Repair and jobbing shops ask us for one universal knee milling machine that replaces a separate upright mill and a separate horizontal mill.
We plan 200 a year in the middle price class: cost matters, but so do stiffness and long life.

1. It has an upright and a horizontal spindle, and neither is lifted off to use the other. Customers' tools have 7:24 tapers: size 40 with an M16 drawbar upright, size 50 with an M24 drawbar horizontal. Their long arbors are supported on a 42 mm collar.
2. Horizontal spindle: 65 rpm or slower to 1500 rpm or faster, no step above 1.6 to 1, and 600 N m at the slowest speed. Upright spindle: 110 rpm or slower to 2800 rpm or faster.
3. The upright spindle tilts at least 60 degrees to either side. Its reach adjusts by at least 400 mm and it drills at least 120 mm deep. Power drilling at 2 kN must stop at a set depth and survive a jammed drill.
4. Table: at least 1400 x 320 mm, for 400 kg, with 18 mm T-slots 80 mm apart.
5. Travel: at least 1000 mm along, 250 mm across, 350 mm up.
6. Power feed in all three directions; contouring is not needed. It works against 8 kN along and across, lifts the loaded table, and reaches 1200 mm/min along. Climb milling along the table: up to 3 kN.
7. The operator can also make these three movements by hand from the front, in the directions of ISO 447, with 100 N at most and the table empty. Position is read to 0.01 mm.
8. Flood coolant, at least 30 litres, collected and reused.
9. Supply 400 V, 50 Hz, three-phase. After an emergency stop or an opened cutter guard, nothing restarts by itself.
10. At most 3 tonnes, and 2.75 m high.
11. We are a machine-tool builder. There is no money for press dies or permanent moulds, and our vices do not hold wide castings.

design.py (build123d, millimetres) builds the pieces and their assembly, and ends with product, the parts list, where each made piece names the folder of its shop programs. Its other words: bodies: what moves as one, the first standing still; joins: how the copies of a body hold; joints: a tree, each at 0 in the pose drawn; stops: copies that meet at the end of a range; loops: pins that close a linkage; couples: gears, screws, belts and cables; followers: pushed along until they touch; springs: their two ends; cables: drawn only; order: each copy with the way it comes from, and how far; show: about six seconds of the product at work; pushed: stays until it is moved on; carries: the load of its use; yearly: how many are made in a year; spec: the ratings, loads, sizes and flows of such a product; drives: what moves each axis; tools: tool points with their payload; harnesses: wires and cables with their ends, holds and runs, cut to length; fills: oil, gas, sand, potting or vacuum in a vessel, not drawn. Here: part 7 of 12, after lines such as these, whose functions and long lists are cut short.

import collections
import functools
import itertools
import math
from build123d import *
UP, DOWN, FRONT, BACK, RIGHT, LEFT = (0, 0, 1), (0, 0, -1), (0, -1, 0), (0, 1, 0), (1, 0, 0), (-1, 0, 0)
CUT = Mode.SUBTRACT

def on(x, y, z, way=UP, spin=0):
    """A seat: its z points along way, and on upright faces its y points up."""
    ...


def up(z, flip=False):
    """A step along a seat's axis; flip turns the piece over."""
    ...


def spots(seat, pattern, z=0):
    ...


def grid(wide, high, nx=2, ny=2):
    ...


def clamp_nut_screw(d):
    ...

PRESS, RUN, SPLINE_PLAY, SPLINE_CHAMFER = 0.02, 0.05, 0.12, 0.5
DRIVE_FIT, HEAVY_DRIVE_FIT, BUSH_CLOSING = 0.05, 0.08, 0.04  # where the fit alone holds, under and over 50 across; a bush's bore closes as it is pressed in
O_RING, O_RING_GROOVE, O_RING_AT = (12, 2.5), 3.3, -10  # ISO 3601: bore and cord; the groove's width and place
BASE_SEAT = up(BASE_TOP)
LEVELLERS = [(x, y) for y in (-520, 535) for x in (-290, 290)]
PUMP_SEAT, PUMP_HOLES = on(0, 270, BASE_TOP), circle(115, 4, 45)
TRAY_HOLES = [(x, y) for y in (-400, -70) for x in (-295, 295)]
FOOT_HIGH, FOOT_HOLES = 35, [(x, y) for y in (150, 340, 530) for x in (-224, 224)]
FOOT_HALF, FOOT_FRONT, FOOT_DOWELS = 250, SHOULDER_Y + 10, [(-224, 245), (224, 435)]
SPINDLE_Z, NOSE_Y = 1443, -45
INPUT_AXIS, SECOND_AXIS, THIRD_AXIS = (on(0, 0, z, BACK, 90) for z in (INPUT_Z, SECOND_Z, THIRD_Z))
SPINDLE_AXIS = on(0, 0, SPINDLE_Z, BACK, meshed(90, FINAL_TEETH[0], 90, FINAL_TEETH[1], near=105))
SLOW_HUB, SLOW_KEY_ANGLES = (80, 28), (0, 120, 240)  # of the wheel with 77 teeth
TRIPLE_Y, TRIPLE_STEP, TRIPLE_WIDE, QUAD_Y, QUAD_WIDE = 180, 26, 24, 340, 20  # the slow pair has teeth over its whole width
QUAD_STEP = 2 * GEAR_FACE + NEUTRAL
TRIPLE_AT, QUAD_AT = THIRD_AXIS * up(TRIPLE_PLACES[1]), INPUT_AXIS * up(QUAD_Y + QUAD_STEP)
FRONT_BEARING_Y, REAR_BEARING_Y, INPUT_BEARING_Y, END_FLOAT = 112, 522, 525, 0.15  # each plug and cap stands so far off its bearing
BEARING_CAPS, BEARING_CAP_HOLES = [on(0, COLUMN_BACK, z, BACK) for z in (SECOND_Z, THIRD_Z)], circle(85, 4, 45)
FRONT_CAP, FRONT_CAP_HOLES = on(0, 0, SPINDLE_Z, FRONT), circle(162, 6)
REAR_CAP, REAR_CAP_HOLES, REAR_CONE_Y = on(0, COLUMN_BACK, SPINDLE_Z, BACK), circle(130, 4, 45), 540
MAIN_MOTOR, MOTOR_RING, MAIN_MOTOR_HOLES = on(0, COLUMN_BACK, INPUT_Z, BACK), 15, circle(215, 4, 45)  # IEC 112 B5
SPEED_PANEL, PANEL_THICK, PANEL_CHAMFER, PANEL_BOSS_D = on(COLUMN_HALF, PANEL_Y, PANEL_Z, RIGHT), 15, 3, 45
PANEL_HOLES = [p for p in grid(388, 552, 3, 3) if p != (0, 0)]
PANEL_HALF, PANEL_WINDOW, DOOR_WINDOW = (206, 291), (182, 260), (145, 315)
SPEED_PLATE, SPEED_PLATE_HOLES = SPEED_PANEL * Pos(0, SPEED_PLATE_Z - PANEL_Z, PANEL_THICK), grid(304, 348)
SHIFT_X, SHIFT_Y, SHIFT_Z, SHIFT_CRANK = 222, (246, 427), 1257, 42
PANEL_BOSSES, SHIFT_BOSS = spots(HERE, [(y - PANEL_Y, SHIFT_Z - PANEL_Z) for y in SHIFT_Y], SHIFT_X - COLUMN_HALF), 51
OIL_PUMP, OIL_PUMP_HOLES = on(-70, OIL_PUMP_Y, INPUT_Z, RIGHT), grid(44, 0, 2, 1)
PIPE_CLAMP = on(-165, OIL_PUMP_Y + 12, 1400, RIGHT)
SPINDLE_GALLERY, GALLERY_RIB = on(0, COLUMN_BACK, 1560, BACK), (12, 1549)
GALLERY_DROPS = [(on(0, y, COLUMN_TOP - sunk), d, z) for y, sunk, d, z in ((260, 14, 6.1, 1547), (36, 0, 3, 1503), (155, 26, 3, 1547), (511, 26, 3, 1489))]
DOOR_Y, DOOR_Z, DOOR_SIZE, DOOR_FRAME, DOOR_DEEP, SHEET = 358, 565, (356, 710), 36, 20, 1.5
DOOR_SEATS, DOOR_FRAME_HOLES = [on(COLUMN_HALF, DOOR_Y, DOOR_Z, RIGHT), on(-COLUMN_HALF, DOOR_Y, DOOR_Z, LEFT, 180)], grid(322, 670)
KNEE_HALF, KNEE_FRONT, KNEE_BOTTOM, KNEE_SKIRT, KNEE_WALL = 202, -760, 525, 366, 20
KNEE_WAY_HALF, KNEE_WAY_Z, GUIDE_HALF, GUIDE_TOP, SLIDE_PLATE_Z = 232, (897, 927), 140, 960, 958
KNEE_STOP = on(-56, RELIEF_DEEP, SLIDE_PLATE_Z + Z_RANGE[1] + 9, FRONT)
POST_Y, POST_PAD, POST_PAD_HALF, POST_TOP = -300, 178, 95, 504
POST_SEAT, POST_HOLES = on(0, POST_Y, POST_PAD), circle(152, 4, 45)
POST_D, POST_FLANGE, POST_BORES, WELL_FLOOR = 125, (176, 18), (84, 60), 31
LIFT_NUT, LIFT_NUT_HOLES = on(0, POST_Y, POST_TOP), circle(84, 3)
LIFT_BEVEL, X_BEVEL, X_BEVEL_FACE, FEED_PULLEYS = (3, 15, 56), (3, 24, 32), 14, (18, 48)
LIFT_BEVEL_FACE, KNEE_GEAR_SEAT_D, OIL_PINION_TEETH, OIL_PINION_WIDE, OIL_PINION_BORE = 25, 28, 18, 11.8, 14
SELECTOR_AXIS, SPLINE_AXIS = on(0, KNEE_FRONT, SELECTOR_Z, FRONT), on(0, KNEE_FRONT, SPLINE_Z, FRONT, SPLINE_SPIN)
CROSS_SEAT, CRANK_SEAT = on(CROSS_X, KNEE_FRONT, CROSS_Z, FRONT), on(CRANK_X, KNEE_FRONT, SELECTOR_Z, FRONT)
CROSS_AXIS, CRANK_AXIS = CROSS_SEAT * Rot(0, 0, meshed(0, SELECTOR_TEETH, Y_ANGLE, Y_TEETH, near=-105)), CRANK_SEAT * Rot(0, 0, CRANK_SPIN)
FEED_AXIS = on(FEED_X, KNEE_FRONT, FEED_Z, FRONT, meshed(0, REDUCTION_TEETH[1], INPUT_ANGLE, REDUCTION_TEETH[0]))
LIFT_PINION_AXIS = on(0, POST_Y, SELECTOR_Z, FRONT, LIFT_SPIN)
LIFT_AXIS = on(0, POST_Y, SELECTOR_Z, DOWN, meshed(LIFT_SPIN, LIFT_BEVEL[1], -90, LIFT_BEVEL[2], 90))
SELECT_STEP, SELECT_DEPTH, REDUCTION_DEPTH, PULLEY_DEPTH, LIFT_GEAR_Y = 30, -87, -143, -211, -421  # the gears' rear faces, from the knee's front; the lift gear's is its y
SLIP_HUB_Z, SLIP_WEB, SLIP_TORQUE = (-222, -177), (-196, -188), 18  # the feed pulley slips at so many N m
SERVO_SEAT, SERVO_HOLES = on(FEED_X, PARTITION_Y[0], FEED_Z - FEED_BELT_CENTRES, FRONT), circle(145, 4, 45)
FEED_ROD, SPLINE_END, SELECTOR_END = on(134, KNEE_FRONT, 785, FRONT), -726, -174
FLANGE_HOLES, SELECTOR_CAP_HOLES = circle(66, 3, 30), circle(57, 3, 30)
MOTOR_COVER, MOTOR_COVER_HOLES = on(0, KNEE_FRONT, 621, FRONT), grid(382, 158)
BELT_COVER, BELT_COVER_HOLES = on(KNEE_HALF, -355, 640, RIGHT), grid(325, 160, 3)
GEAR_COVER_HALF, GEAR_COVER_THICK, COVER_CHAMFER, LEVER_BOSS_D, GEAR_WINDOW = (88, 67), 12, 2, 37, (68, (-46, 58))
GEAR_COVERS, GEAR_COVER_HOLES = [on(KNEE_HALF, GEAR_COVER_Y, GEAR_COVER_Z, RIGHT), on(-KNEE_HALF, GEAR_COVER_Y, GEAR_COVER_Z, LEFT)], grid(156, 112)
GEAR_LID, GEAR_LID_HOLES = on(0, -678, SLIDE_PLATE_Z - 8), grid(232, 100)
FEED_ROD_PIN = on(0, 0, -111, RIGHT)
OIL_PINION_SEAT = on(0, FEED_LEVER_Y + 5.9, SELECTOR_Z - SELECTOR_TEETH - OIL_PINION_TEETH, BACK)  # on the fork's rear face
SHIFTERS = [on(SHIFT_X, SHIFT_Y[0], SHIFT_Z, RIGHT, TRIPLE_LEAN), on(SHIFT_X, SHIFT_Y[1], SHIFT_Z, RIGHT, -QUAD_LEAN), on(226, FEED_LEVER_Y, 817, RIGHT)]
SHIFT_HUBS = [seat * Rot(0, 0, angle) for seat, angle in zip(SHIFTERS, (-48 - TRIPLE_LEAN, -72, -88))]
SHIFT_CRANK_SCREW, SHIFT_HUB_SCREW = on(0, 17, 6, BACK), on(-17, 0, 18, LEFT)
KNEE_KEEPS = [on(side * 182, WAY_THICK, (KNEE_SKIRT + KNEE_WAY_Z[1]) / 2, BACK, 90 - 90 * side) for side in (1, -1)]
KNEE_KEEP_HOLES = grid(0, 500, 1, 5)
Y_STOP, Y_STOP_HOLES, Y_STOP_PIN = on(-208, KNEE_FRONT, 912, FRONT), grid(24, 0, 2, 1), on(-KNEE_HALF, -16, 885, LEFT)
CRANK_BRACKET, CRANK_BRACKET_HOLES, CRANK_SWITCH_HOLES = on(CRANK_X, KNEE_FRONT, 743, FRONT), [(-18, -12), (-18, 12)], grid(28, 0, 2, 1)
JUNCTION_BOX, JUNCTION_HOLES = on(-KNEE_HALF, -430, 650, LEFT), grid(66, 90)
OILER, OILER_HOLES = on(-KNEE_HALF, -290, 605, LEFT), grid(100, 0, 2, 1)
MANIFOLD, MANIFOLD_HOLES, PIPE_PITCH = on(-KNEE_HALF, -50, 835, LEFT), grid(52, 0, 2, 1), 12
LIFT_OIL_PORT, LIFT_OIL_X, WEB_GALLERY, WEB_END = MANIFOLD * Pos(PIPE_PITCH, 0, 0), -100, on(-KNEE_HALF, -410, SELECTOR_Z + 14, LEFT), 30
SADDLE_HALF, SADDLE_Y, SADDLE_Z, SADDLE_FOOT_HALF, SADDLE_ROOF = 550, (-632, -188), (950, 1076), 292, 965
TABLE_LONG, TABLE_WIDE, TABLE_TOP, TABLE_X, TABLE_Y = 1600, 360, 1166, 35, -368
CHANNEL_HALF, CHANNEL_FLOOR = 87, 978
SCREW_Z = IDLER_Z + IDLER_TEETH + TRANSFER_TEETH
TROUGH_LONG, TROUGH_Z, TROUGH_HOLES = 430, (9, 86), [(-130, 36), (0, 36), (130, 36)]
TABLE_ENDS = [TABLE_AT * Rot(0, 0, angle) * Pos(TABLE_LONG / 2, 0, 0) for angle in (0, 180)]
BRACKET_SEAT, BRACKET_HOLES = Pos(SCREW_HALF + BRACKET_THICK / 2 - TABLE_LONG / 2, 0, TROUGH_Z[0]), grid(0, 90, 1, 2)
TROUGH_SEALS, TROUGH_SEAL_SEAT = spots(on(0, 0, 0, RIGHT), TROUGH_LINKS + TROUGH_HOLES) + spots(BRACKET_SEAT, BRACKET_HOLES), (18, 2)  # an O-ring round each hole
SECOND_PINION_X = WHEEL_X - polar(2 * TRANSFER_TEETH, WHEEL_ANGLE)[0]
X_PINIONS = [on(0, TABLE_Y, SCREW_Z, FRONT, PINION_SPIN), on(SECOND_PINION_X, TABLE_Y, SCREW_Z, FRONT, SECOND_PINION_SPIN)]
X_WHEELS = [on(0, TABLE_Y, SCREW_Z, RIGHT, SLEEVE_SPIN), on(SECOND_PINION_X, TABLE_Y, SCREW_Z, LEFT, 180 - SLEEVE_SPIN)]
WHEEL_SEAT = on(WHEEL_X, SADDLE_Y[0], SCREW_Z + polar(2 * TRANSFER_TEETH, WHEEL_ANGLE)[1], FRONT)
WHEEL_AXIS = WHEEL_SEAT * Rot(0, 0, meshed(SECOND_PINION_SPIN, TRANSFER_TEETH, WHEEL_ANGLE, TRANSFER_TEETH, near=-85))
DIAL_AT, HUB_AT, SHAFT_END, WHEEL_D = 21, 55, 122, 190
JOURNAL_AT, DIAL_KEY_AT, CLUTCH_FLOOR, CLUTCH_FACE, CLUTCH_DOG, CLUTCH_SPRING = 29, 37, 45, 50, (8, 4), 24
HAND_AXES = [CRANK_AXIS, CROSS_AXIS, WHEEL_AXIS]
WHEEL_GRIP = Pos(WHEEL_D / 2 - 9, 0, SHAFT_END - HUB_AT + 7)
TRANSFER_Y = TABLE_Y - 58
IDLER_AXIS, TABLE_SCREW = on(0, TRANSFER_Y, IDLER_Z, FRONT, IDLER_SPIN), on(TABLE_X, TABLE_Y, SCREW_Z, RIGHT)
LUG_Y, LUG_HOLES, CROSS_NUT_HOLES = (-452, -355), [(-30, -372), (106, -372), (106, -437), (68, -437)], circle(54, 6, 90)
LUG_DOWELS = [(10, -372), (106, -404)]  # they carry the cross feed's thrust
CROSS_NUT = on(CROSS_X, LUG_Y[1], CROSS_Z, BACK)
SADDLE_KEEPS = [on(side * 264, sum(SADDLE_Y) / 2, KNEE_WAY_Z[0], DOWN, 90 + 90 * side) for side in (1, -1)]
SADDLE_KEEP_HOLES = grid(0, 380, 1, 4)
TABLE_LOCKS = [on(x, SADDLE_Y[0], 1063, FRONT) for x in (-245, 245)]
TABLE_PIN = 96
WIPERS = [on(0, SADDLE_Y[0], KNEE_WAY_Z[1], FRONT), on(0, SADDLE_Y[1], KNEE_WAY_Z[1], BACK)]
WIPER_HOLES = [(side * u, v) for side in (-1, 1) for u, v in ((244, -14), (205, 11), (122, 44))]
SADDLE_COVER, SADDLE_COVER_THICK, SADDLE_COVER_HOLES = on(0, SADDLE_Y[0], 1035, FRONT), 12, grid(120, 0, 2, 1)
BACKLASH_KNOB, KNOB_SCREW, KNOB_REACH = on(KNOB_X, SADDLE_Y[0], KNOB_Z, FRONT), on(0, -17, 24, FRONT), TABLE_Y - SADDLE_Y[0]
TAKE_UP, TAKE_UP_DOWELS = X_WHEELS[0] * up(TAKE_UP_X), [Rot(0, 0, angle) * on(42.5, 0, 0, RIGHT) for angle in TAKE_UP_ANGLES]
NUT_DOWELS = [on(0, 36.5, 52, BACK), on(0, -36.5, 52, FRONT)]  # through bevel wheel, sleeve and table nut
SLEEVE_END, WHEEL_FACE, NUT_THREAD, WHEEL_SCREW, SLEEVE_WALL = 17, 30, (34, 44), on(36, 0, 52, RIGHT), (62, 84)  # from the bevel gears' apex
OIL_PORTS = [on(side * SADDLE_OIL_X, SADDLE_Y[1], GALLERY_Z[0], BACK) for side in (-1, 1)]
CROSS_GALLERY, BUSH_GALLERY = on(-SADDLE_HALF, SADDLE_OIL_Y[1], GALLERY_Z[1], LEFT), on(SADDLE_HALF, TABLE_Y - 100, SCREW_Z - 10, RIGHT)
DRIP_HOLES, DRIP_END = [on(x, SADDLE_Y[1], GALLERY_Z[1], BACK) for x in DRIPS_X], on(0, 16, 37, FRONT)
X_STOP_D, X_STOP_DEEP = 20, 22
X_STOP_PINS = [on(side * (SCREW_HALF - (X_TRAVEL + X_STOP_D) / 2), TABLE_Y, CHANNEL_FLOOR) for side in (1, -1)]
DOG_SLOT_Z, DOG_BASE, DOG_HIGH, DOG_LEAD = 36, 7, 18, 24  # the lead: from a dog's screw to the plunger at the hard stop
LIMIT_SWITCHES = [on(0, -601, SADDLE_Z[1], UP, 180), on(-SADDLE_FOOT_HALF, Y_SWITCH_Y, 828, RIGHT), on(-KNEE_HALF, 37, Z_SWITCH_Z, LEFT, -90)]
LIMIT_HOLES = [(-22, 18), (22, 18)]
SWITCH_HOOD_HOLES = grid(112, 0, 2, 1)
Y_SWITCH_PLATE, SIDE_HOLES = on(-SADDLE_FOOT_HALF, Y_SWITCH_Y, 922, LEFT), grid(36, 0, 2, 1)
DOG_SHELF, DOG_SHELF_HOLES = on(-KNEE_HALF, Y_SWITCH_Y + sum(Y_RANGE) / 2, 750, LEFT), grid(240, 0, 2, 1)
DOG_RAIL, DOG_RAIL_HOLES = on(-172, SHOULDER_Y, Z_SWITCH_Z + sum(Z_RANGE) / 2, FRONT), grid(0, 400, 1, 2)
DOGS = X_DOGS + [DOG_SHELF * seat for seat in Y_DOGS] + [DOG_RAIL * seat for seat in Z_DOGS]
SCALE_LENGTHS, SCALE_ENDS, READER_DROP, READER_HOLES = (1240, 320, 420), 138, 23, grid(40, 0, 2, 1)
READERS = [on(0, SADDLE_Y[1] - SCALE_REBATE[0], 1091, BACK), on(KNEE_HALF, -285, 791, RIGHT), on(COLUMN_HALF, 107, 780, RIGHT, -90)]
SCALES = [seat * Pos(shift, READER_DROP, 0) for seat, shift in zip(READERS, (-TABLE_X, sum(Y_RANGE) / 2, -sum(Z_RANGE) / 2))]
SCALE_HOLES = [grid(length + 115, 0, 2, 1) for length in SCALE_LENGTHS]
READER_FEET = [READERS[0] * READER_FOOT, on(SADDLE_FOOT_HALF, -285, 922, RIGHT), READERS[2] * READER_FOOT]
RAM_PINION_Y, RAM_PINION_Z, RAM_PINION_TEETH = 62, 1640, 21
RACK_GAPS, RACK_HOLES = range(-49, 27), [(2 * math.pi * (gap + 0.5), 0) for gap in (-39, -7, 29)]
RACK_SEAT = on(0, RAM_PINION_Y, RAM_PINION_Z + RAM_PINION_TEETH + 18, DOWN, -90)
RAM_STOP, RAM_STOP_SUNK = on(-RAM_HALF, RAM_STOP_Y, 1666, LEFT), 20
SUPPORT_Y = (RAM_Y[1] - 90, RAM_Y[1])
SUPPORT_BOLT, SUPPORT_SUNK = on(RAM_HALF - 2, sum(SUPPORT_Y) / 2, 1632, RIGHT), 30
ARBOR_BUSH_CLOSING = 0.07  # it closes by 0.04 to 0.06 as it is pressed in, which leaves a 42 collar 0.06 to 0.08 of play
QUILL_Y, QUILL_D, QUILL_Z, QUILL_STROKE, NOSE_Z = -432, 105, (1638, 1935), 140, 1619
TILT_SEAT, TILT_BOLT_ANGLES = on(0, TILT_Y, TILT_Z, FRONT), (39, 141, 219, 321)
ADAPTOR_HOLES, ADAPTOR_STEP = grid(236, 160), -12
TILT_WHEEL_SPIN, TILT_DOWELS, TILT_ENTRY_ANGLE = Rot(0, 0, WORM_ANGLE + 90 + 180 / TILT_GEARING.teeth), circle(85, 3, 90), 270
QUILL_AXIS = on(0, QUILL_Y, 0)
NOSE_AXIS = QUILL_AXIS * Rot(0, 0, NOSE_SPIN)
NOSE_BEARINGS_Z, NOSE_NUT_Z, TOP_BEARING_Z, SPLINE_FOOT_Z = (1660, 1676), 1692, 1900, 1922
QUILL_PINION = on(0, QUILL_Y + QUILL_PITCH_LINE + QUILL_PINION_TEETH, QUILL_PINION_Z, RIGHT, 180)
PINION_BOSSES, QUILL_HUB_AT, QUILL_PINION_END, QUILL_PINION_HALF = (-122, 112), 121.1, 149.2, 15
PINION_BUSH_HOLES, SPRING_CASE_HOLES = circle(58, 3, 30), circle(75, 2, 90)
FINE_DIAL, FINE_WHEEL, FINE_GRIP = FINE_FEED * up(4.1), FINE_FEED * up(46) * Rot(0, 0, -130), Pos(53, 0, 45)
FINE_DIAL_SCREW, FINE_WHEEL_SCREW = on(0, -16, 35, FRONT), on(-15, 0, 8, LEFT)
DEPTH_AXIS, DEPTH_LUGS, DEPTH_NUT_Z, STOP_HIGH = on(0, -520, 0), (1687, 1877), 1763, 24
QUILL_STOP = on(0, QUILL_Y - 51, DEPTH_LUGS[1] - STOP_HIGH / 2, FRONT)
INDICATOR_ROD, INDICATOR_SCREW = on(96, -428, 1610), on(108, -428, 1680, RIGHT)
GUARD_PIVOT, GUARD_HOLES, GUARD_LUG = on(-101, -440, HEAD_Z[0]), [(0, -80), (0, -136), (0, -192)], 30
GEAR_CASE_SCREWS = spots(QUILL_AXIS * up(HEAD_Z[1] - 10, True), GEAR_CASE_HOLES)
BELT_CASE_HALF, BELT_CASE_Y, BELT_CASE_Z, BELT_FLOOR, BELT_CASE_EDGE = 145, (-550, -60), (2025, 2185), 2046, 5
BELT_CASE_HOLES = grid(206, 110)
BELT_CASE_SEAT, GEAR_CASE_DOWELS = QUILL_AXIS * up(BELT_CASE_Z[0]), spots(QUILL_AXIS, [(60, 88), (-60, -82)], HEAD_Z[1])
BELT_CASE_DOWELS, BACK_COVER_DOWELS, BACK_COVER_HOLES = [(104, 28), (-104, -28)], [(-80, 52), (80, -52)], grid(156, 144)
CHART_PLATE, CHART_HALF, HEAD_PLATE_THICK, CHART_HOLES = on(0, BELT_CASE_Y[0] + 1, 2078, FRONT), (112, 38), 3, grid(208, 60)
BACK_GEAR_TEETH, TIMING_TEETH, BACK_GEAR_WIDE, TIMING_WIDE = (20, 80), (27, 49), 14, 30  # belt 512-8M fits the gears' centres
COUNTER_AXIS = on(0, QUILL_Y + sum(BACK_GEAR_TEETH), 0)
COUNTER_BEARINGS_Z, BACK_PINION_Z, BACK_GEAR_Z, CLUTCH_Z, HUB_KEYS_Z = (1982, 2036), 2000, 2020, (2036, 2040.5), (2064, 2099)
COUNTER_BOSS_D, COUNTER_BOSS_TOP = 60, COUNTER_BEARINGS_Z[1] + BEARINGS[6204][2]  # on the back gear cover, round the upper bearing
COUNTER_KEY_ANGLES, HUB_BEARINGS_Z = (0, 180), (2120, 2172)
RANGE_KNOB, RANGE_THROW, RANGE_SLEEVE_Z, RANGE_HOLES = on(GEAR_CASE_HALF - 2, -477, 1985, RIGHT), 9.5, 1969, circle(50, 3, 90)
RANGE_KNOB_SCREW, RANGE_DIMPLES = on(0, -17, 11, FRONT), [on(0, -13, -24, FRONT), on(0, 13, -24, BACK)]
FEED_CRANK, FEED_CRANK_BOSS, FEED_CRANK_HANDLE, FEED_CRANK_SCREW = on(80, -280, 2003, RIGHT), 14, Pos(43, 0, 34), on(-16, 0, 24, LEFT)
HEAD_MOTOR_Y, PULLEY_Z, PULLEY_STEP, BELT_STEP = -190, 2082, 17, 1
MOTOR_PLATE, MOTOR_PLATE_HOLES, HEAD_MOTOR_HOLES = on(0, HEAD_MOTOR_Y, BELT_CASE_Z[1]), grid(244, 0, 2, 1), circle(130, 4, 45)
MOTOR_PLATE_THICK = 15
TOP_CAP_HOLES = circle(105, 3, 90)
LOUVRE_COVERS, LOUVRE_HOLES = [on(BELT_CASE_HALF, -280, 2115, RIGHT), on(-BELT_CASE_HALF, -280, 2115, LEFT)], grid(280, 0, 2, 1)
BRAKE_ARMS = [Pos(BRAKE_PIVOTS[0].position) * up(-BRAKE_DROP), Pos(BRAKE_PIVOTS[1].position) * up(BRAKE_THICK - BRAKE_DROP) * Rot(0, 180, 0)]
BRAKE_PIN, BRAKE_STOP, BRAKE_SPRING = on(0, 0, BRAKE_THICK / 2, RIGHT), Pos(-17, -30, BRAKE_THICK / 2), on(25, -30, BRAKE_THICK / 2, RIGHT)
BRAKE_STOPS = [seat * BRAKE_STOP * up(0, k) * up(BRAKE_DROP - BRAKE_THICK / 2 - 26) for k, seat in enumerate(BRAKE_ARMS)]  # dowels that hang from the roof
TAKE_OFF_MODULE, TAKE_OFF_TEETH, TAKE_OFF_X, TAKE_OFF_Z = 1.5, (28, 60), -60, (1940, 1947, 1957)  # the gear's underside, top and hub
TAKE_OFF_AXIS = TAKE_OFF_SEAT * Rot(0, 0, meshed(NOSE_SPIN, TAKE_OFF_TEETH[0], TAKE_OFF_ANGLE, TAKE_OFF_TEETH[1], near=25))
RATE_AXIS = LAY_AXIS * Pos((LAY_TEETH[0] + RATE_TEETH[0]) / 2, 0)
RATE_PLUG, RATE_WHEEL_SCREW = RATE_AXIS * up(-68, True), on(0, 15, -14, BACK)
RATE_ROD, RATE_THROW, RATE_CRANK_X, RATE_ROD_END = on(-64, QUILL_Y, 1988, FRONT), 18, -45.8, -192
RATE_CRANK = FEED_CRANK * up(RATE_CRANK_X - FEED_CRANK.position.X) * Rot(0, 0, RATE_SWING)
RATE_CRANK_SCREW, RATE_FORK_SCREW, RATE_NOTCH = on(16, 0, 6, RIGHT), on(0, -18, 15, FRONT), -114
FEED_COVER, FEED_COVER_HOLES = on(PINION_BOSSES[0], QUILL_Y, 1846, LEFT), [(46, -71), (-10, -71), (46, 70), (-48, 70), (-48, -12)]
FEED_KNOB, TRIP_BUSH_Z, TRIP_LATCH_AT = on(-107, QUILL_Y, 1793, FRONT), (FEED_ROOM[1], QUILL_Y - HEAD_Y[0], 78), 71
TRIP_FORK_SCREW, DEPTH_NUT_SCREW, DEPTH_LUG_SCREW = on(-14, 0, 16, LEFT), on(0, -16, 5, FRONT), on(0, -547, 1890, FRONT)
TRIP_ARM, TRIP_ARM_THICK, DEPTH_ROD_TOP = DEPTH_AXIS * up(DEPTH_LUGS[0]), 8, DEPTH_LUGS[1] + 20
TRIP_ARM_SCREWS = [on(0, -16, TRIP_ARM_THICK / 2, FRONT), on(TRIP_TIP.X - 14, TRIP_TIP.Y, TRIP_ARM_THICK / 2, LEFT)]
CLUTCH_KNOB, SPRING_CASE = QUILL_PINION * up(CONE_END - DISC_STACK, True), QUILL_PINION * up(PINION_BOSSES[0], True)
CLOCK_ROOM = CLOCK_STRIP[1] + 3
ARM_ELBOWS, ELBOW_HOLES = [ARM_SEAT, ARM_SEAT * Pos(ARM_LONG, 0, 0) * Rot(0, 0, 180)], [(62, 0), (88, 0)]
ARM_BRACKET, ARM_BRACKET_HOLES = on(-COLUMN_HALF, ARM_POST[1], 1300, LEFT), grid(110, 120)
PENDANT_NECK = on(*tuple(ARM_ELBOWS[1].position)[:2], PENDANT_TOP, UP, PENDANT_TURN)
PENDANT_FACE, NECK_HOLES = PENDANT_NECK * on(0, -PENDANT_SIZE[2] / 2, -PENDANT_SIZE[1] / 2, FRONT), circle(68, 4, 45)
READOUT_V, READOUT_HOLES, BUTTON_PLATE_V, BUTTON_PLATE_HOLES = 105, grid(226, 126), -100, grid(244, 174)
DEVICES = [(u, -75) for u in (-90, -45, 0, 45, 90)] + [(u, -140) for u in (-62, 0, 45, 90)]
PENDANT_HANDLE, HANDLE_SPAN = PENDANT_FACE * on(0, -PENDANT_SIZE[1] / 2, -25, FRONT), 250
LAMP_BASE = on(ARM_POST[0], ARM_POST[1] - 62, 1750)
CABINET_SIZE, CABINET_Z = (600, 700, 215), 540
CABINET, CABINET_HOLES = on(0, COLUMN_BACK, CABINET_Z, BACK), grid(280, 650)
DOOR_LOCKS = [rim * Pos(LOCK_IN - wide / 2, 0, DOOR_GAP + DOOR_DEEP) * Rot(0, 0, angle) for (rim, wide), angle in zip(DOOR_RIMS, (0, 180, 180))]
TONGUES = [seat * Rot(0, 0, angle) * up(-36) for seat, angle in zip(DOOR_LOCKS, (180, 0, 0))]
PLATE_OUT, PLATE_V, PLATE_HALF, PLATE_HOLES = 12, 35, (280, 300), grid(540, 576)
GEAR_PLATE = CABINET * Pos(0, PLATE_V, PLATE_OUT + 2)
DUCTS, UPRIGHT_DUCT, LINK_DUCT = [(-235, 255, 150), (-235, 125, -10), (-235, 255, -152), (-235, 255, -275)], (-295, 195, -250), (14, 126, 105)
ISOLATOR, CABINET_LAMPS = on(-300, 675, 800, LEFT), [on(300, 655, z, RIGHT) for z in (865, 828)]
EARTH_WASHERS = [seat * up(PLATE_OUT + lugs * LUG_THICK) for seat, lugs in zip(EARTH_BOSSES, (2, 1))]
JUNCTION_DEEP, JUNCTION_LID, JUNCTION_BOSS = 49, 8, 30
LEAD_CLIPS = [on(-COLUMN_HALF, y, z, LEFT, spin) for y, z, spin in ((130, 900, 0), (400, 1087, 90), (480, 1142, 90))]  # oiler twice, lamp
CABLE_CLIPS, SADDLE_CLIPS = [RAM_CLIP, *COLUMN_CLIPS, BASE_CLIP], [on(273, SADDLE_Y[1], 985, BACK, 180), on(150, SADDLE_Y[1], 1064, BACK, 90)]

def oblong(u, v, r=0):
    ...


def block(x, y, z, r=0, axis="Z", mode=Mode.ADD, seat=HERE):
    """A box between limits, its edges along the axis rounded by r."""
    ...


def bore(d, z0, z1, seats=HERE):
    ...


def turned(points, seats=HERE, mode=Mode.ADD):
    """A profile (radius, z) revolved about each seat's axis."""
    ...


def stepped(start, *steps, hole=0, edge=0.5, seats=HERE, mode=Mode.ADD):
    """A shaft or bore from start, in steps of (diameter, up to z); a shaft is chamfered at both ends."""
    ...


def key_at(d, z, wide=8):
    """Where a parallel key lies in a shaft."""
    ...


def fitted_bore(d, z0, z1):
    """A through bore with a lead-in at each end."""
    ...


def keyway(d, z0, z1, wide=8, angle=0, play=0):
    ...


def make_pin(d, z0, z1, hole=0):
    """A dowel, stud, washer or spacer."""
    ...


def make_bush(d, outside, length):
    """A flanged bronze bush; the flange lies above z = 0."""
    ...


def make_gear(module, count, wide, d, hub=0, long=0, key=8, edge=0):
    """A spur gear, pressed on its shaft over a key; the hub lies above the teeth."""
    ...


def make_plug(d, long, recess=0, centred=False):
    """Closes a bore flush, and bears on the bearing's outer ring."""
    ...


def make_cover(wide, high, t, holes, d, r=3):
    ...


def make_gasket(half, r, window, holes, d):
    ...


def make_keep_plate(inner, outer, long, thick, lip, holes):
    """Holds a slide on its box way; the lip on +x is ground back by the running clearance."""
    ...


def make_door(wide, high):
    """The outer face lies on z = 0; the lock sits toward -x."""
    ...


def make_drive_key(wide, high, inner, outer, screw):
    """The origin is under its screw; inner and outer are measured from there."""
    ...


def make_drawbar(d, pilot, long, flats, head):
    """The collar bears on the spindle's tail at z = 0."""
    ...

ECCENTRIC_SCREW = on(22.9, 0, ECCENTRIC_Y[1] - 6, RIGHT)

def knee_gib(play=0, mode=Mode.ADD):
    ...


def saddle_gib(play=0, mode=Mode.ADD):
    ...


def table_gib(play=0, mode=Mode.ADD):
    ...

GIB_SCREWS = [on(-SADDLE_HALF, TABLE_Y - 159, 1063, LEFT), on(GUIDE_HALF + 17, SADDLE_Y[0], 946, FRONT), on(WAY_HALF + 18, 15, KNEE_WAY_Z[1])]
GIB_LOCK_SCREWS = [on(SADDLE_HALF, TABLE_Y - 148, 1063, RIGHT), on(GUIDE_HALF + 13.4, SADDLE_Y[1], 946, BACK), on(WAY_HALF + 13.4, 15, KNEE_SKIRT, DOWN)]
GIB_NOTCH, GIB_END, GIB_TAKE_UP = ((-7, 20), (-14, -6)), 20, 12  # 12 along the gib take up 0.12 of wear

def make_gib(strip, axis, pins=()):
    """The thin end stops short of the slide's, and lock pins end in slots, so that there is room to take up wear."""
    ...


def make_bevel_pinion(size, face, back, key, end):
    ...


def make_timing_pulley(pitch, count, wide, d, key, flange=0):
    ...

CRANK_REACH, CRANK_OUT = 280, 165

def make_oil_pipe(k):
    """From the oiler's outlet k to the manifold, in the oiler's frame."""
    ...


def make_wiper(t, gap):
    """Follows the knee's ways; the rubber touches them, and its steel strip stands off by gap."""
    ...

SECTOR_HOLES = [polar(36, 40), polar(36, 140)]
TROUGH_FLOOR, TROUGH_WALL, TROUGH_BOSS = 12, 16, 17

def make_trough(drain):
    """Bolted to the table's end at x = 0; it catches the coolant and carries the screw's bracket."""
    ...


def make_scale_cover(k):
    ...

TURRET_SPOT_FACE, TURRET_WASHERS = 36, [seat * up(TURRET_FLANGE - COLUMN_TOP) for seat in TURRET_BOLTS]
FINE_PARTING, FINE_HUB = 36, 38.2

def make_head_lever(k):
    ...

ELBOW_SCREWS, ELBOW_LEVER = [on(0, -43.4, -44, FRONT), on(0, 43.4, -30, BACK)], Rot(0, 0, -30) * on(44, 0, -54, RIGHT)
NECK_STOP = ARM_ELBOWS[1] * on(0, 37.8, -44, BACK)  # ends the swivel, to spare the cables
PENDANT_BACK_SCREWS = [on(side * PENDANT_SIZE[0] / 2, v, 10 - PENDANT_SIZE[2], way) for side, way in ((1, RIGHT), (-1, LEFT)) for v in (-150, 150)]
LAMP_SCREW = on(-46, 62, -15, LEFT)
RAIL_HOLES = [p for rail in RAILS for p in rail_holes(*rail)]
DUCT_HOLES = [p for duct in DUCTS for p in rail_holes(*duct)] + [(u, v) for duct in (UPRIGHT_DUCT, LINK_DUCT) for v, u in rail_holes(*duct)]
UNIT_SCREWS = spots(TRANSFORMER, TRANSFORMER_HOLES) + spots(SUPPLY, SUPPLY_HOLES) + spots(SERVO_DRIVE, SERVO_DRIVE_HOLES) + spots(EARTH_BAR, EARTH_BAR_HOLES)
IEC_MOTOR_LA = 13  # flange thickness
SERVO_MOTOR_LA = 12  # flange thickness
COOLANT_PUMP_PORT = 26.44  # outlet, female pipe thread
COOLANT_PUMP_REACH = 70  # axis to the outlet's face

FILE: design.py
def make_panel_gasket():
    return make_gasket(PANEL_HALF, 10, PANEL_WINDOW, PANEL_HOLES, 8)


def make_cover_gasket():
    return make_gasket(GEAR_COVER_HALF, 5, GEAR_WINDOW, GEAR_COVER_HOLES, 6)


def make_servo_cover():
    return make_cover(400, 180, 2, MOTOR_COVER_HOLES, 6)


def make_knee_side_cover():
    return make_cover(345, 180, 2, BELT_COVER_HOLES, 6)


def make_knee_keep_plate():
    return make_keep_plate(62, 20, KNEE_WAY_Z[1] - KNEE_SKIRT, 28, 20, KNEE_KEEP_HOLES)


def make_knee_gib():
    return make_gib(knee_gib, 2)


def make_lock_pin():
    return make_pin(8, 0, 35)


def make_saddle_keep_plate():
    return make_keep_plate(58, 28, SADDLE_Y[1] - SADDLE_Y[0], 28, 30, SADDLE_KEEP_HOLES)


def make_saddle_gib():
    return make_gib(saddle_gib, 1)


def make_way_wiper():
    return make_wiper(3, 0)


def make_wiper_strip():
    return make_wiper(2, 1.5)


def make_pinion_bush():
    """The oil passes round its groove, and in through two holes."""
    z = BUSH_GALLERY.position.Y - TABLE_Y + CHANNEL_HALF
    with BuildPart() as bush:
        add(make_bush(20, 26 + DRIVE_FIT, 60))
        turned(oblong((12, 14), (z - 3, z + 3)), mode=CUT)
        bore(3, -14, 14, on(0, 0, z, BACK))
    return bush.part


def make_saddle_plug():
    return make_plug(26, 8)


def make_table_pinion():
    return make_bevel_pinion(X_BEVEL, X_BEVEL_FACE, TABLE_Y - TRANSFER_Y, 70, 146)


def make_table_gib():
    return make_gib(table_gib, 0, TABLE_LOCKS)


def make_table_lock_pin():
    return make_pin(8, 0, TABLE_PIN)


def make_right_trough():
    return make_trough(True)


def make_left_trough():
    return make_trough(False)


def make_outer_oil_pipe():
    """Turned end for end, it serves the other side."""
    return make_oil_pipe(-1)


def make_middle_oil_pipe():
    return make_oil_pipe(0)


def make_table_scale_cover():
    return make_scale_cover(0)


def make_cross_scale_cover():
    return make_scale_cover(1)


def make_knee_scale_cover():
    return make_scale_cover(2)


def make_ram_pinion():
    return make_gear(2, RAM_PINION_TEETH, 24, 20, key=6)


def make_arbor_bush():
    """The oil hole and its groove lie on +x, which is fitted upward."""
    with BuildPart() as bush:
        stepped(SUPPORT_Y[0] + 5, (60 + HEAVY_DRIVE_FIT, SUPPORT_Y[1] - 5), hole=42 + RUN + ARBOR_BUSH_CLOSING, edge=0.3)
        block((0, 22.2), 2, SUPPORT_Y, mode=CUT)
        bore(3, 0, 31, on(0, 0, sum(SUPPORT_Y) / 2, RIGHT))
    return bush.part


def make_countershaft_pulley():
    wide = PULLEY_Z - BELT_FLOOR - 2
    with BuildPart() as pulley:
        add(make_timing_pulley(8, TIMING_TEETH[1], wide, 20, 6, 2))
        keyway(20, 0, wide, 6, COUNTER_KEY_ANGLES[1])
        floor = PULLEY_Z - COUNTER_BOSS_TOP - 2
        bore(COUNTER_BOSS_D + 4, floor, wide)  # clears the bearing's boss
        fitted_bore(20 - PRESS, 0, floor)
    return pulley.part


def make_brake_lever():
    return make_head_lever(0)


def make_spindle_lock_lever():
    return make_head_lever(1)


def make_hub_pulley():
    return make_timing_pulley(8, TIMING_TEETH[0], PULLEY_Z - BELT_FLOOR - 1, 45, 8, 2)


def make_quill_drive_key():
    return make_drive_key(15.9, 16, 8, 11, 6)


def make_quill_drawbar():
    return make_drawbar(16, 17, 495, 17, 40)


def make_take_off_gear():
    foot, face, top = TAKE_OFF_Z
    return make_gear(TAKE_OFF_MODULE, TAKE_OFF_TEETH[1], face - foot, 18, 32, top - foot - 0.1, 6)


def make_feed_crank_shaft():
    return make_pin(12 - RUN, RATE_CRANK_X - FEED_CRANK.position.X, FEED_CRANK_HANDLE.position.Z)


def make_indicator_rod():
    return make_pin(8 - RUN, 0, 105)


def make_plate_boss():
    return make_pin(14, SHEET, PLATE_OUT, 6)


def make_column_door():
    return make_door(*DOOR_SIZE)


def make_cabinet_door():
    return make_door(*CABINET_SIZE[:2])


# ======== Seats of parts that are used in many places
GEAR_KEY_SEATS = [
    TRIPLE_AT * key_at(50, 2 * TRIPLE_STEP + TRIPLE_WIDE / 2),
    QUAD_AT * key_at(50, QUAD_STEP + QUAD_WIDE / 2), QUAD_AT * key_at(50, 3 * QUAD_STEP + QUAD_WIDE / 2),
    QUAD_AT * key_at(50, 4 * QUAD_STEP + QUAD_WIDE / 2), LIFT_AXIS * key_at(25, 35),
    CRANK_AXIS * key_at(25, KNEE_FRONT - LIFT_GEAR_Y + 12), CRANK_AXIS * key_at(KNEE_GEAR_SEAT_D, SELECT_DEPTH + SELECT_STEP + 12),
    CROSS_AXIS * key_at(25, SELECT_DEPTH - SELECT_STEP + 12), *[NOSE_AXIS * key_at(45, z) for z in HUB_KEYS_Z],
    *[TRIPLE_AT * Rot(0, 0, angle) * key_at(50, SLOW_HUB[1] / 2) for angle in SLOW_KEY_ANGLES],
]
TRANSFER_GEAR_SEATS = [
    LIFT_PINION_AXIS * up(POST_Y - LIFT_GEAR_Y), WHEEL_AXIS * up(SADDLE_Y[0] - TRANSFER_Y), X_PINIONS[0] * up(TABLE_Y - TRANSFER_Y),
    X_PINIONS[1] * up(TABLE_Y - TRANSFER_Y),
]
FEED_BEARING_SEATS = [
    SELECTOR_AXIS * up(SELECTOR_END), SELECTOR_AXIS * up(-KNEE_WALL), FEED_AXIS * up(REDUCTION_DEPTH - 18),
    FEED_AXIS * up(SLIP_HUB_Z[1]), SPLINE_AXIS * up(SPLINE_END), SPLINE_AXIS * up(-KNEE_WALL),
]
HANDWHEEL_THRUST_BEARING_SEATS = [
    CRANK_SEAT * up(-11, True), CRANK_SEAT * up(11), CROSS_SEAT * up(-11, True), CROSS_SEAT * up(11), WHEEL_SEAT * up(-11, True), WHEEL_SEAT * up(11),
]
GRIP_SEATS = [
    CROSS_AXIS * up(HUB_AT) * WHEEL_GRIP, CRANK_AXIS * Pos(CRANK_REACH, 0, HUB_AT + CRANK_OUT + 11), WHEEL_AXIS * up(HUB_AT) * WHEEL_GRIP,
]
INPUT_BEARING_SEATS = [INPUT_AXIS * up(y) for y in (FRONT_BEARING_Y + 2, INPUT_BEARING_Y)]
MAIN_NUT, NOSE_NUT = on(0, REAR_CONE_Y, SPINDLE_Z, BACK, 135), NOSE_AXIS * up(NOSE_NUT_Z)
SLEEVE_NUTS = [on(x, TABLE_Y, SCREW_Z, way, 135) for x, way in ((WHEEL_FACE, LEFT), (SECOND_PINION_X - WHEEL_FACE, RIGHT))]
O_RING_SEATS = [seat * up(O_RING_AT) for seat in (*SHIFTERS, BACKLASH_KNOB)] + [end * seat * up(TROUGH_SEAL_SEAT[1] / 2) for end in TABLE_ENDS for seat in TROUGH_SEALS]
HUB_BEARING_SEATS = [
    QUILL_AXIS * up(RANGE_SLEEVE_Z), QUILL_AXIS * up(RANGE_SLEEVE_Z + 32), *[QUILL_AXIS * up(z) for z in HUB_BEARINGS_Z[::-1]],
]
PANEL_NUT_SEATS = [
    *[seat * up(0, True) for seat in spots(PENDANT_FACE, DEVICES)], *[seat * up(-SHEET, True) for seat in CABINET_LAMPS + DOOR_LOCKS],
]

SLEEVE_BEARING_SEATS, NOSE_BEARING_SEATS = [seat * up(SLEEVE_WALL[0]) for seat in X_WHEELS], [QUILL_AXIS * up(z) for z in NOSE_BEARINGS_Z]
COUNTER_BEARING_SEATS = [COUNTER_AXIS * up(z) for z in COUNTER_BEARINGS_Z]
PUMP_OUTLET = PUMP_SEAT * on(COOLANT_PUMP_REACH, 0, COOLANT_PUMP_PORT / 2 + 16, RIGHT)
DUCT_SEATS = [GEAR_PLATE * Pos(0, duct[2], 0) for duct in DUCTS]
UPRIGHT_SEAT, LINK_SEAT = (GEAR_PLATE * on(duct[2], 0, 0, UP, 90) for duct in (UPRIGHT_DUCT, LINK_DUCT))
UPRIGHT_SHIFT = UPRIGHT_DUCT[0] - DUCTS[0][0]
LONG_DUCT_SEATS, DUCT_MOUTHS = (DUCT_SEATS[0], *DUCT_SEATS[2:], UPRIGHT_SEAT * Pos(UPRIGHT_SHIFT, 0)), tuple(duct[2] - UPRIGHT_SHIFT for duct in DUCTS[:3])
MAIN_MOTOR_CASE, HEAD_MOTOR_CASE = MAIN_MOTOR * up(MOTOR_RING, True) * Rot(0, 0, -90), MOTOR_PLATE * up(MOTOR_PLATE_THICK)
SERVO_CASE = SERVO_SEAT * up(0, True) * Rot(0, 0, 90)
SWIVEL_WASHERS = [elbow * seat for elbow in ARM_ELBOWS for seat in ELBOW_SCREWS]

# Each size of standard part with its uses. Its copies are numbered in this order.
USES = {
    "Button screw M4x8": {
        "Speed plate screw": spots(SPEED_PLATE, SPEED_PLATE_HOLES, 1.5),
        "Plate screw": [*spots(GEAR_PLATE, RAIL_HOLES, 1), *spots(GEAR_PLATE, DUCT_HOLES, 2) + [GEAR_PLATE * seat * up(2) for seat in UNIT_SCREWS]],
        "Pendant screw": [*spots(PENDANT_FACE * Pos(0, READOUT_V, 3), READOUT_HOLES), *spots(PENDANT_FACE * Pos(0, BUTTON_PLATE_V, 2), BUTTON_PLATE_HOLES),
            *[PENDANT_FACE * seat for seat in PENDANT_BACK_SCREWS[:2]], *[PENDANT_FACE * seat for seat in PENDANT_BACK_SCREWS[2:]]],
        "Sector screw": spots(BACKLASH_KNOB, SECTOR_HOLES, 4),
        "Cross reader screw": spots(READERS[1], READER_HOLES, 21),
        "Chart screw": spots(CHART_PLATE, CHART_HOLES, HEAD_PLATE_THICK),
        "Reader screw": spots(READERS[0], READER_HOLES, 21) + spots(READERS[2], READER_HOLES, 21),
    },
    "Button screw M6x12": {
        "Tray screw": spots(BASE_SEAT, TRAY_HOLES, 2),
        "Gear lid screw": spots(GEAR_LID, GEAR_LID_HOLES, 4),
        "Knee cover screw": spots(MOTOR_COVER, MOTOR_COVER_HOLES, 2) + spots(BELT_COVER, BELT_COVER_HOLES, 2),
        "Louvre cover screw": [p for seat in LOUVRE_COVERS for p in spots(seat, LOUVRE_HOLES, SHEET)],
        "Elbow screw": [p for seat in ARM_ELBOWS for p in spots(seat * up(-45, True), ELBOW_HOLES)],
        "Door frame screw": [p for seat in DOOR_SEATS for p in spots(seat, DOOR_FRAME_HOLES, SHEET)],
        "Fine feed screw": [FINE_WHEEL * up(39.8)],
        "Indicator screw": [INDICATOR_SCREW * up(4)],
        "Neck screw": spots(PENDANT_NECK * up(-2, True), NECK_HOLES),
        "Handle screw": spots(PENDANT_HANDLE * up(-2, True), grid(HANDLE_SPAN, 0, 2, 1)),
        "Mounting plate screw": spots(GEAR_PLATE, PLATE_HOLES),
        "Tongue screw": [seat * up(-1.6, True) for seat in TONGUES],
        "Earth screw": [seat * up(1.6) for seat in EARTH_WASHERS],
        "Swivel screw": [seat * up(1.6) for seat in SWIVEL_WASHERS],
    },
    "Cap screw M4x30": {
        "Crank switch screw": spots(CRANK_BRACKET, CRANK_SWITCH_HOLES, 81),
        "Scale screw": [p for seat, holes in zip(SCALES, SCALE_HOLES) for p in spots(seat, holes, 19.5)],
    },
    "Cap screw M5x12": {
        "Selector cap screw": spots(SELECTOR_AXIS, SELECTOR_CAP_HOLES, 3),
        "Crank bracket screw": spots(CRANK_BRACKET, CRANK_BRACKET_HOLES, 3),
        "Pipe clamp screw": [PIPE_CLAMP * up(1)],
        "Range flange screw": spots(RANGE_KNOB, RANGE_HOLES, 3),
        "Pinion bush screw": spots(QUILL_PINION, PINION_BUSH_HOLES, PINION_BOSSES[1] + 3.5),
        "Manifold screw": spots(MANIFOLD, MANIFOLD_HOLES, 6),
        "Saddle cover screw": spots(SADDLE_COVER, SADDLE_COVER_HOLES, 4),
        "Wiper screw": [p for seat in WIPERS for p in spots(seat, WIPER_HOLES, 5)],
        "Switch hood screw": spots(LIMIT_SWITCHES[0], SWITCH_HOOD_HOLES, 2),
        "Guard screw": spots(GUARD_PIVOT * on(9, 0, 0, RIGHT), GUARD_HOLES),
        "Feed cover screw": spots(FEED_COVER, FEED_COVER_HOLES, 2),
        "Clip screw": [seat * up(2) for seat in CABLE_CLIPS] + [seat * up(1) for seat in SADDLE_CLIPS + LEAD_CLIPS],
        "Depth lug screw": [DEPTH_LUG_SCREW],
    },
    "Cap screw M5x45": {
        "Limit switch screw": [*spots(LIMIT_SWITCHES[0], LIMIT_HOLES, 36), *spots(LIMIT_SWITCHES[1], LIMIT_HOLES, 36), *spots(LIMIT_SWITCHES[2], LIMIT_HOLES, 36)],
        "Junction box screw": spots(JUNCTION_BOX, JUNCTION_HOLES, JUNCTION_BOSS + 6),
        "Spring case screw": spots(SPRING_CASE, SPRING_CASE_HOLES, CLOCK_ROOM - 7),
    },
    "Cap screw M6x16": {
        "Gear cover screw": [p for seat in GEAR_COVERS for p in spots(seat, GEAR_COVER_HOLES, 5.5)],
        "Switch plate screw": spots(Y_SWITCH_PLATE, SIDE_HOLES, 6),
        "Oiler screw": spots(OILER, OILER_HOLES, 4),
        "Oil pump screw": spots(OIL_PUMP, OIL_PUMP_HOLES, 8),
        "Dog shelf screw": spots(DOG_SHELF, DOG_SHELF_HOLES, 4),
        "Reader arm screw": [*spots(READER_FEET[0], SIDE_HOLES, 6), *spots(READER_FEET[1], SIDE_HOLES, 3), *spots(READER_FEET[2], SIDE_HOLES, 6)],
        "Top cap screw": spots(QUILL_AXIS, TOP_CAP_HOLES, BELT_CASE_Z[1] + 5),
        "Quill drive key screw": spots(NOSE_AXIS * up(NOSE_Z, True), grid(62, 0, 2, 1), 1),
        "Dog screw": [seat * up(DOG_BASE) for seat in DOGS],
        "Rack screw": spots(RACK_SEAT, RACK_HOLES, 8),
        "Rear cap screw": spots(REAR_CAP, REAR_CAP_HOLES, 4),
        "Bearing cap screw": [p for seat in BEARING_CAPS for p in spots(seat, BEARING_CAP_HOLES, -7)],
    },
    "Cap screw M6x25": {
        "Shaft flange screw": [*spots(CRANK_SEAT, FLANGE_HOLES, 13), *spots(CROSS_SEAT, FLANGE_HOLES, 13), *spots(WHEEL_SEAT, FLANGE_HOLES, 13)],
        "Pump screw": spots(PUMP_SEAT, PUMP_HOLES, 10),
        "Cross nut screw": spots(CROSS_NUT, CROSS_NUT_HOLES, 6),
        "Back gear cover screw": spots(QUILL_AXIS, BACK_COVER_HOLES, BELT_FLOOR - 7),
    },
    "Cap screw M8x20": {
        "Lift nut screw": spots(LIFT_NUT, LIFT_NUT_HOLES, 4),
        "Speed panel screw": spots(SPEED_PANEL, PANEL_HOLES, PANEL_THICK - 8),
        "Cross stop screw": spots(Y_STOP, Y_STOP_HOLES, 6),
        "Dog rail screw": spots(DOG_RAIL, DOG_RAIL_HOLES, 6.5),
        "End screw": [CROSS_AXIS * up(SHAFT_END + 2), WHEEL_AXIS * up(SHAFT_END + 2), QUILL_PINION * up(QUILL_PINION_END + 2), FEED_AXIS * up(SLIP_HUB_Z[0] - 2, True),
            OIL_PINION_SEAT * up(14)],
        "Cabinet screw": spots(CABINET, CABINET_HOLES, SHEET),
        "Head motor screw": spots(MOTOR_PLATE * up(9, True), HEAD_MOTOR_HOLES),
    },
    "Cap screw M8x25": {
        "Front cap screw": spots(FRONT_CAP, FRONT_CAP_HOLES, 13),
        "Servo screw": spots(SERVO_SEAT, SERVO_HOLES, SERVO_MOTOR_LA),
        "Belt housing screw": spots(QUILL_AXIS, BELT_CASE_HOLES, BELT_FLOOR - 9),
        "Quill stop screw": [QUILL_STOP * up(14)],
        "Gib screw": [seat * up(GIB_NOTCH[1][0]) for seat in GIB_SCREWS[::-1]],
        "Gib lock screw": [seat * up(-GIB_END) for seat in GIB_LOCK_SCREWS[::-1]],
    },
    "Cap screw M10x30": {
        "Main drive key screw": spots(SPINDLE_AXIS * up(NOSE_Y, True), grid(99, 0, 2, 1), 1.5),
        "Gear housing screw": GEAR_CASE_SCREWS,
        "Motor plate bolt": spots(MOTOR_PLATE, MOTOR_PLATE_HOLES[:1], MOTOR_PLATE_THICK),
        "Ram stop screw": [RAM_STOP * up(-RAM_STOP_SUNK)],
    },

    "Cap screw M12x35": {
        "Keep plate screw": [*spots(KNEE_KEEPS[0], KNEE_KEEP_HOLES, 15), *spots(KNEE_KEEPS[1], KNEE_KEEP_HOLES, 15),
            *[p for seat in SADDLE_KEEPS for p in spots(seat, SADDLE_KEEP_HOLES, 15)]],
        "Post screw": spots(POST_SEAT, POST_HOLES, POST_FLANGE[1]),
        "Knee stop screw": [KNEE_STOP],
        "Trough screw": [p for end in TABLE_ENDS for p in spots(end * on(TROUGH_WALL, 0, 0, RIGHT), TROUGH_HOLES)],
        "Screw bracket screw": [p for end in TABLE_ENDS for p in spots(end * BRACKET_SEAT, BRACKET_HOLES, TROUGH_BOSS)],
        "Nut bracket screw": spots(up(CHANNEL_FLOOR), LUG_HOLES),
        "Arm bracket screw": spots(ARM_BRACKET, ARM_BRACKET_HOLES, 18),
    },
    "Cap screw M16x50": {
        "Column screw": spots(BASE_SEAT, FOOT_HOLES, FOOT_HIGH - 10),
        "Adaptor screw": spots(TILT_SEAT, ADAPTOR_HOLES, -29),
        "Support bolt": [SUPPORT_BOLT * up(-SUPPORT_SUNK)],
    },
    "Nut M12": {
        "Main motor nut": spots(MAIN_MOTOR, MAIN_MOTOR_HOLES, MOTOR_RING + IEC_MOTOR_LA),
        "Guard nut": [GUARD_PIVOT * up(GUARD_LUG)],
    },
    "Nut M16": {"Levelling nut": spots(BASE_SEAT, LEVELLERS), "Turret nut": [seat * up(3) for seat in TURRET_WASHERS]},
    "Set screw M6x10": {
        "Shift crank screw": [seat * up(-SHIFT_BOSS - 12) * SHIFT_CRANK_SCREW for seat in SHIFTERS],
        "Shift hub screw": [seat * SHIFT_HUB_SCREW for seat in SHIFT_HUBS],
        "Eccentric screw": [INPUT_AXIS * ECCENTRIC_SCREW],
        "Knob screw": [BACKLASH_KNOB * KNOB_SCREW],
        "Feed crank screw": [FEED_CRANK * FEED_CRANK_SCREW],
        "Rate crank screw": [RATE_CRANK * RATE_CRANK_SCREW],
        "Rate fork screw": [RATE_ROD * RATE_FORK_SCREW],
        "Rate wheel screw": [RATE_AXIS * RATE_WHEEL_SCREW],
        "Trip fork screw": [FEED_KNOB * TRIP_FORK_SCREW],
        "Trip arm screw": [TRIP_ARM * seat for seat in TRIP_ARM_SCREWS],
        "Depth nut screw": [DEPTH_AXIS * up(DEPTH_NUT_Z) * DEPTH_NUT_SCREW],
        "Fine dial screw": [FINE_DIAL * FINE_DIAL_SCREW],
        "Fine wheel screw": [FINE_WHEEL * FINE_WHEEL_SCREW],
        "Range knob screw": [RANGE_KNOB * up(8.1) * RANGE_KNOB_SCREW],
        "Neck stop": [NECK_STOP],
        "Lock nut screw": [seat * clamp_nut_screw(50) for seat in (*SLEEVE_NUTS, NOSE_NUT)] + [MAIN_NUT * clamp_nut_screw(60)],
    },
    "Set screw M8x16": {
        "Oil way plug": [OIL_PORTS[1], DRIP_HOLES[0], CROSS_GALLERY, WEB_GALLERY, *DRIP_HOLES[1:], BUSH_GALLERY],
        "Gallery plug": [SPINDLE_GALLERY, *(seat for seat, d, z in GALLERY_DROPS)],
        "Lamp screw": [LAMP_BASE * LAMP_SCREW * up(8)],
        "Bevel wheel set screw": [seat * WHEEL_SCREW for seat in X_WHEELS],
    },
    "Washer M6": {
        "Fine feed washer": [FINE_WHEEL * up(FINE_HUB)],
        "Tongue washer": [seat * up(0, True) for seat in TONGUES],
        "Earth washer": EARTH_WASHERS,
        "Swivel washer": SWIVEL_WASHERS,
    },
    "Washer M16": {"Turret washer": TURRET_WASHERS},
    "Dowel 4x24": {"Brake pin": [seat * BRAKE_PIN * up(-12) for seat in BRAKE_ARMS], "Feed rod pin": [FEED_ROD * FEED_ROD_PIN * up(-12)]},
    "Dowel 10x26": {
        "Shift pin": [seat * Pos(0, -SHIFT_CRANK, -77) for seat in SHIFTERS] + [RATE_CRANK * Pos(0, -RATE_THROW, -14)],
        "Brake stop": BRAKE_STOPS,
        "Tilt dowel": spots(TILT_SEAT, TILT_DOWELS, -19),
        "Head dowel": [seat * up(-13) for seat in GEAR_CASE_DOWELS + spots(BELT_CASE_SEAT, BACK_COVER_DOWELS + BELT_CASE_DOWELS)],
        "Nut bracket dowel": spots(up(SADDLE_ROOF - 13), LUG_DOWELS),
        "Table nut dowel": [X_WHEELS[0] * seat * up(-20) for seat in NUT_DOWELS],
        "Collar dowel": [TAKE_UP * seat * up(-26) for seat in TAKE_UP_DOWELS],
    },
    "Dowel 20x50": {
        "Table stop pin": [seat * up(-X_STOP_DEEP) for seat in X_STOP_PINS],
        "Idler pin": [IDLER_AXIS * up(-22)],
        "Column dowel": spots(BASE_SEAT, FOOT_DOWELS, -15),
        "Cross stop pin": [Y_STOP_PIN * up(-28)],
    },
    "Key 6x14": {
        "Dial key": [axis * key_at(18, DIAL_KEY_AT, 6) for axis in HAND_AXES],
        "Take off key": [TAKE_OFF_AXIS * key_at(18, (TAKE_OFF_Z[0] + TAKE_OFF_Z[2]) / 2, 6)],
    },
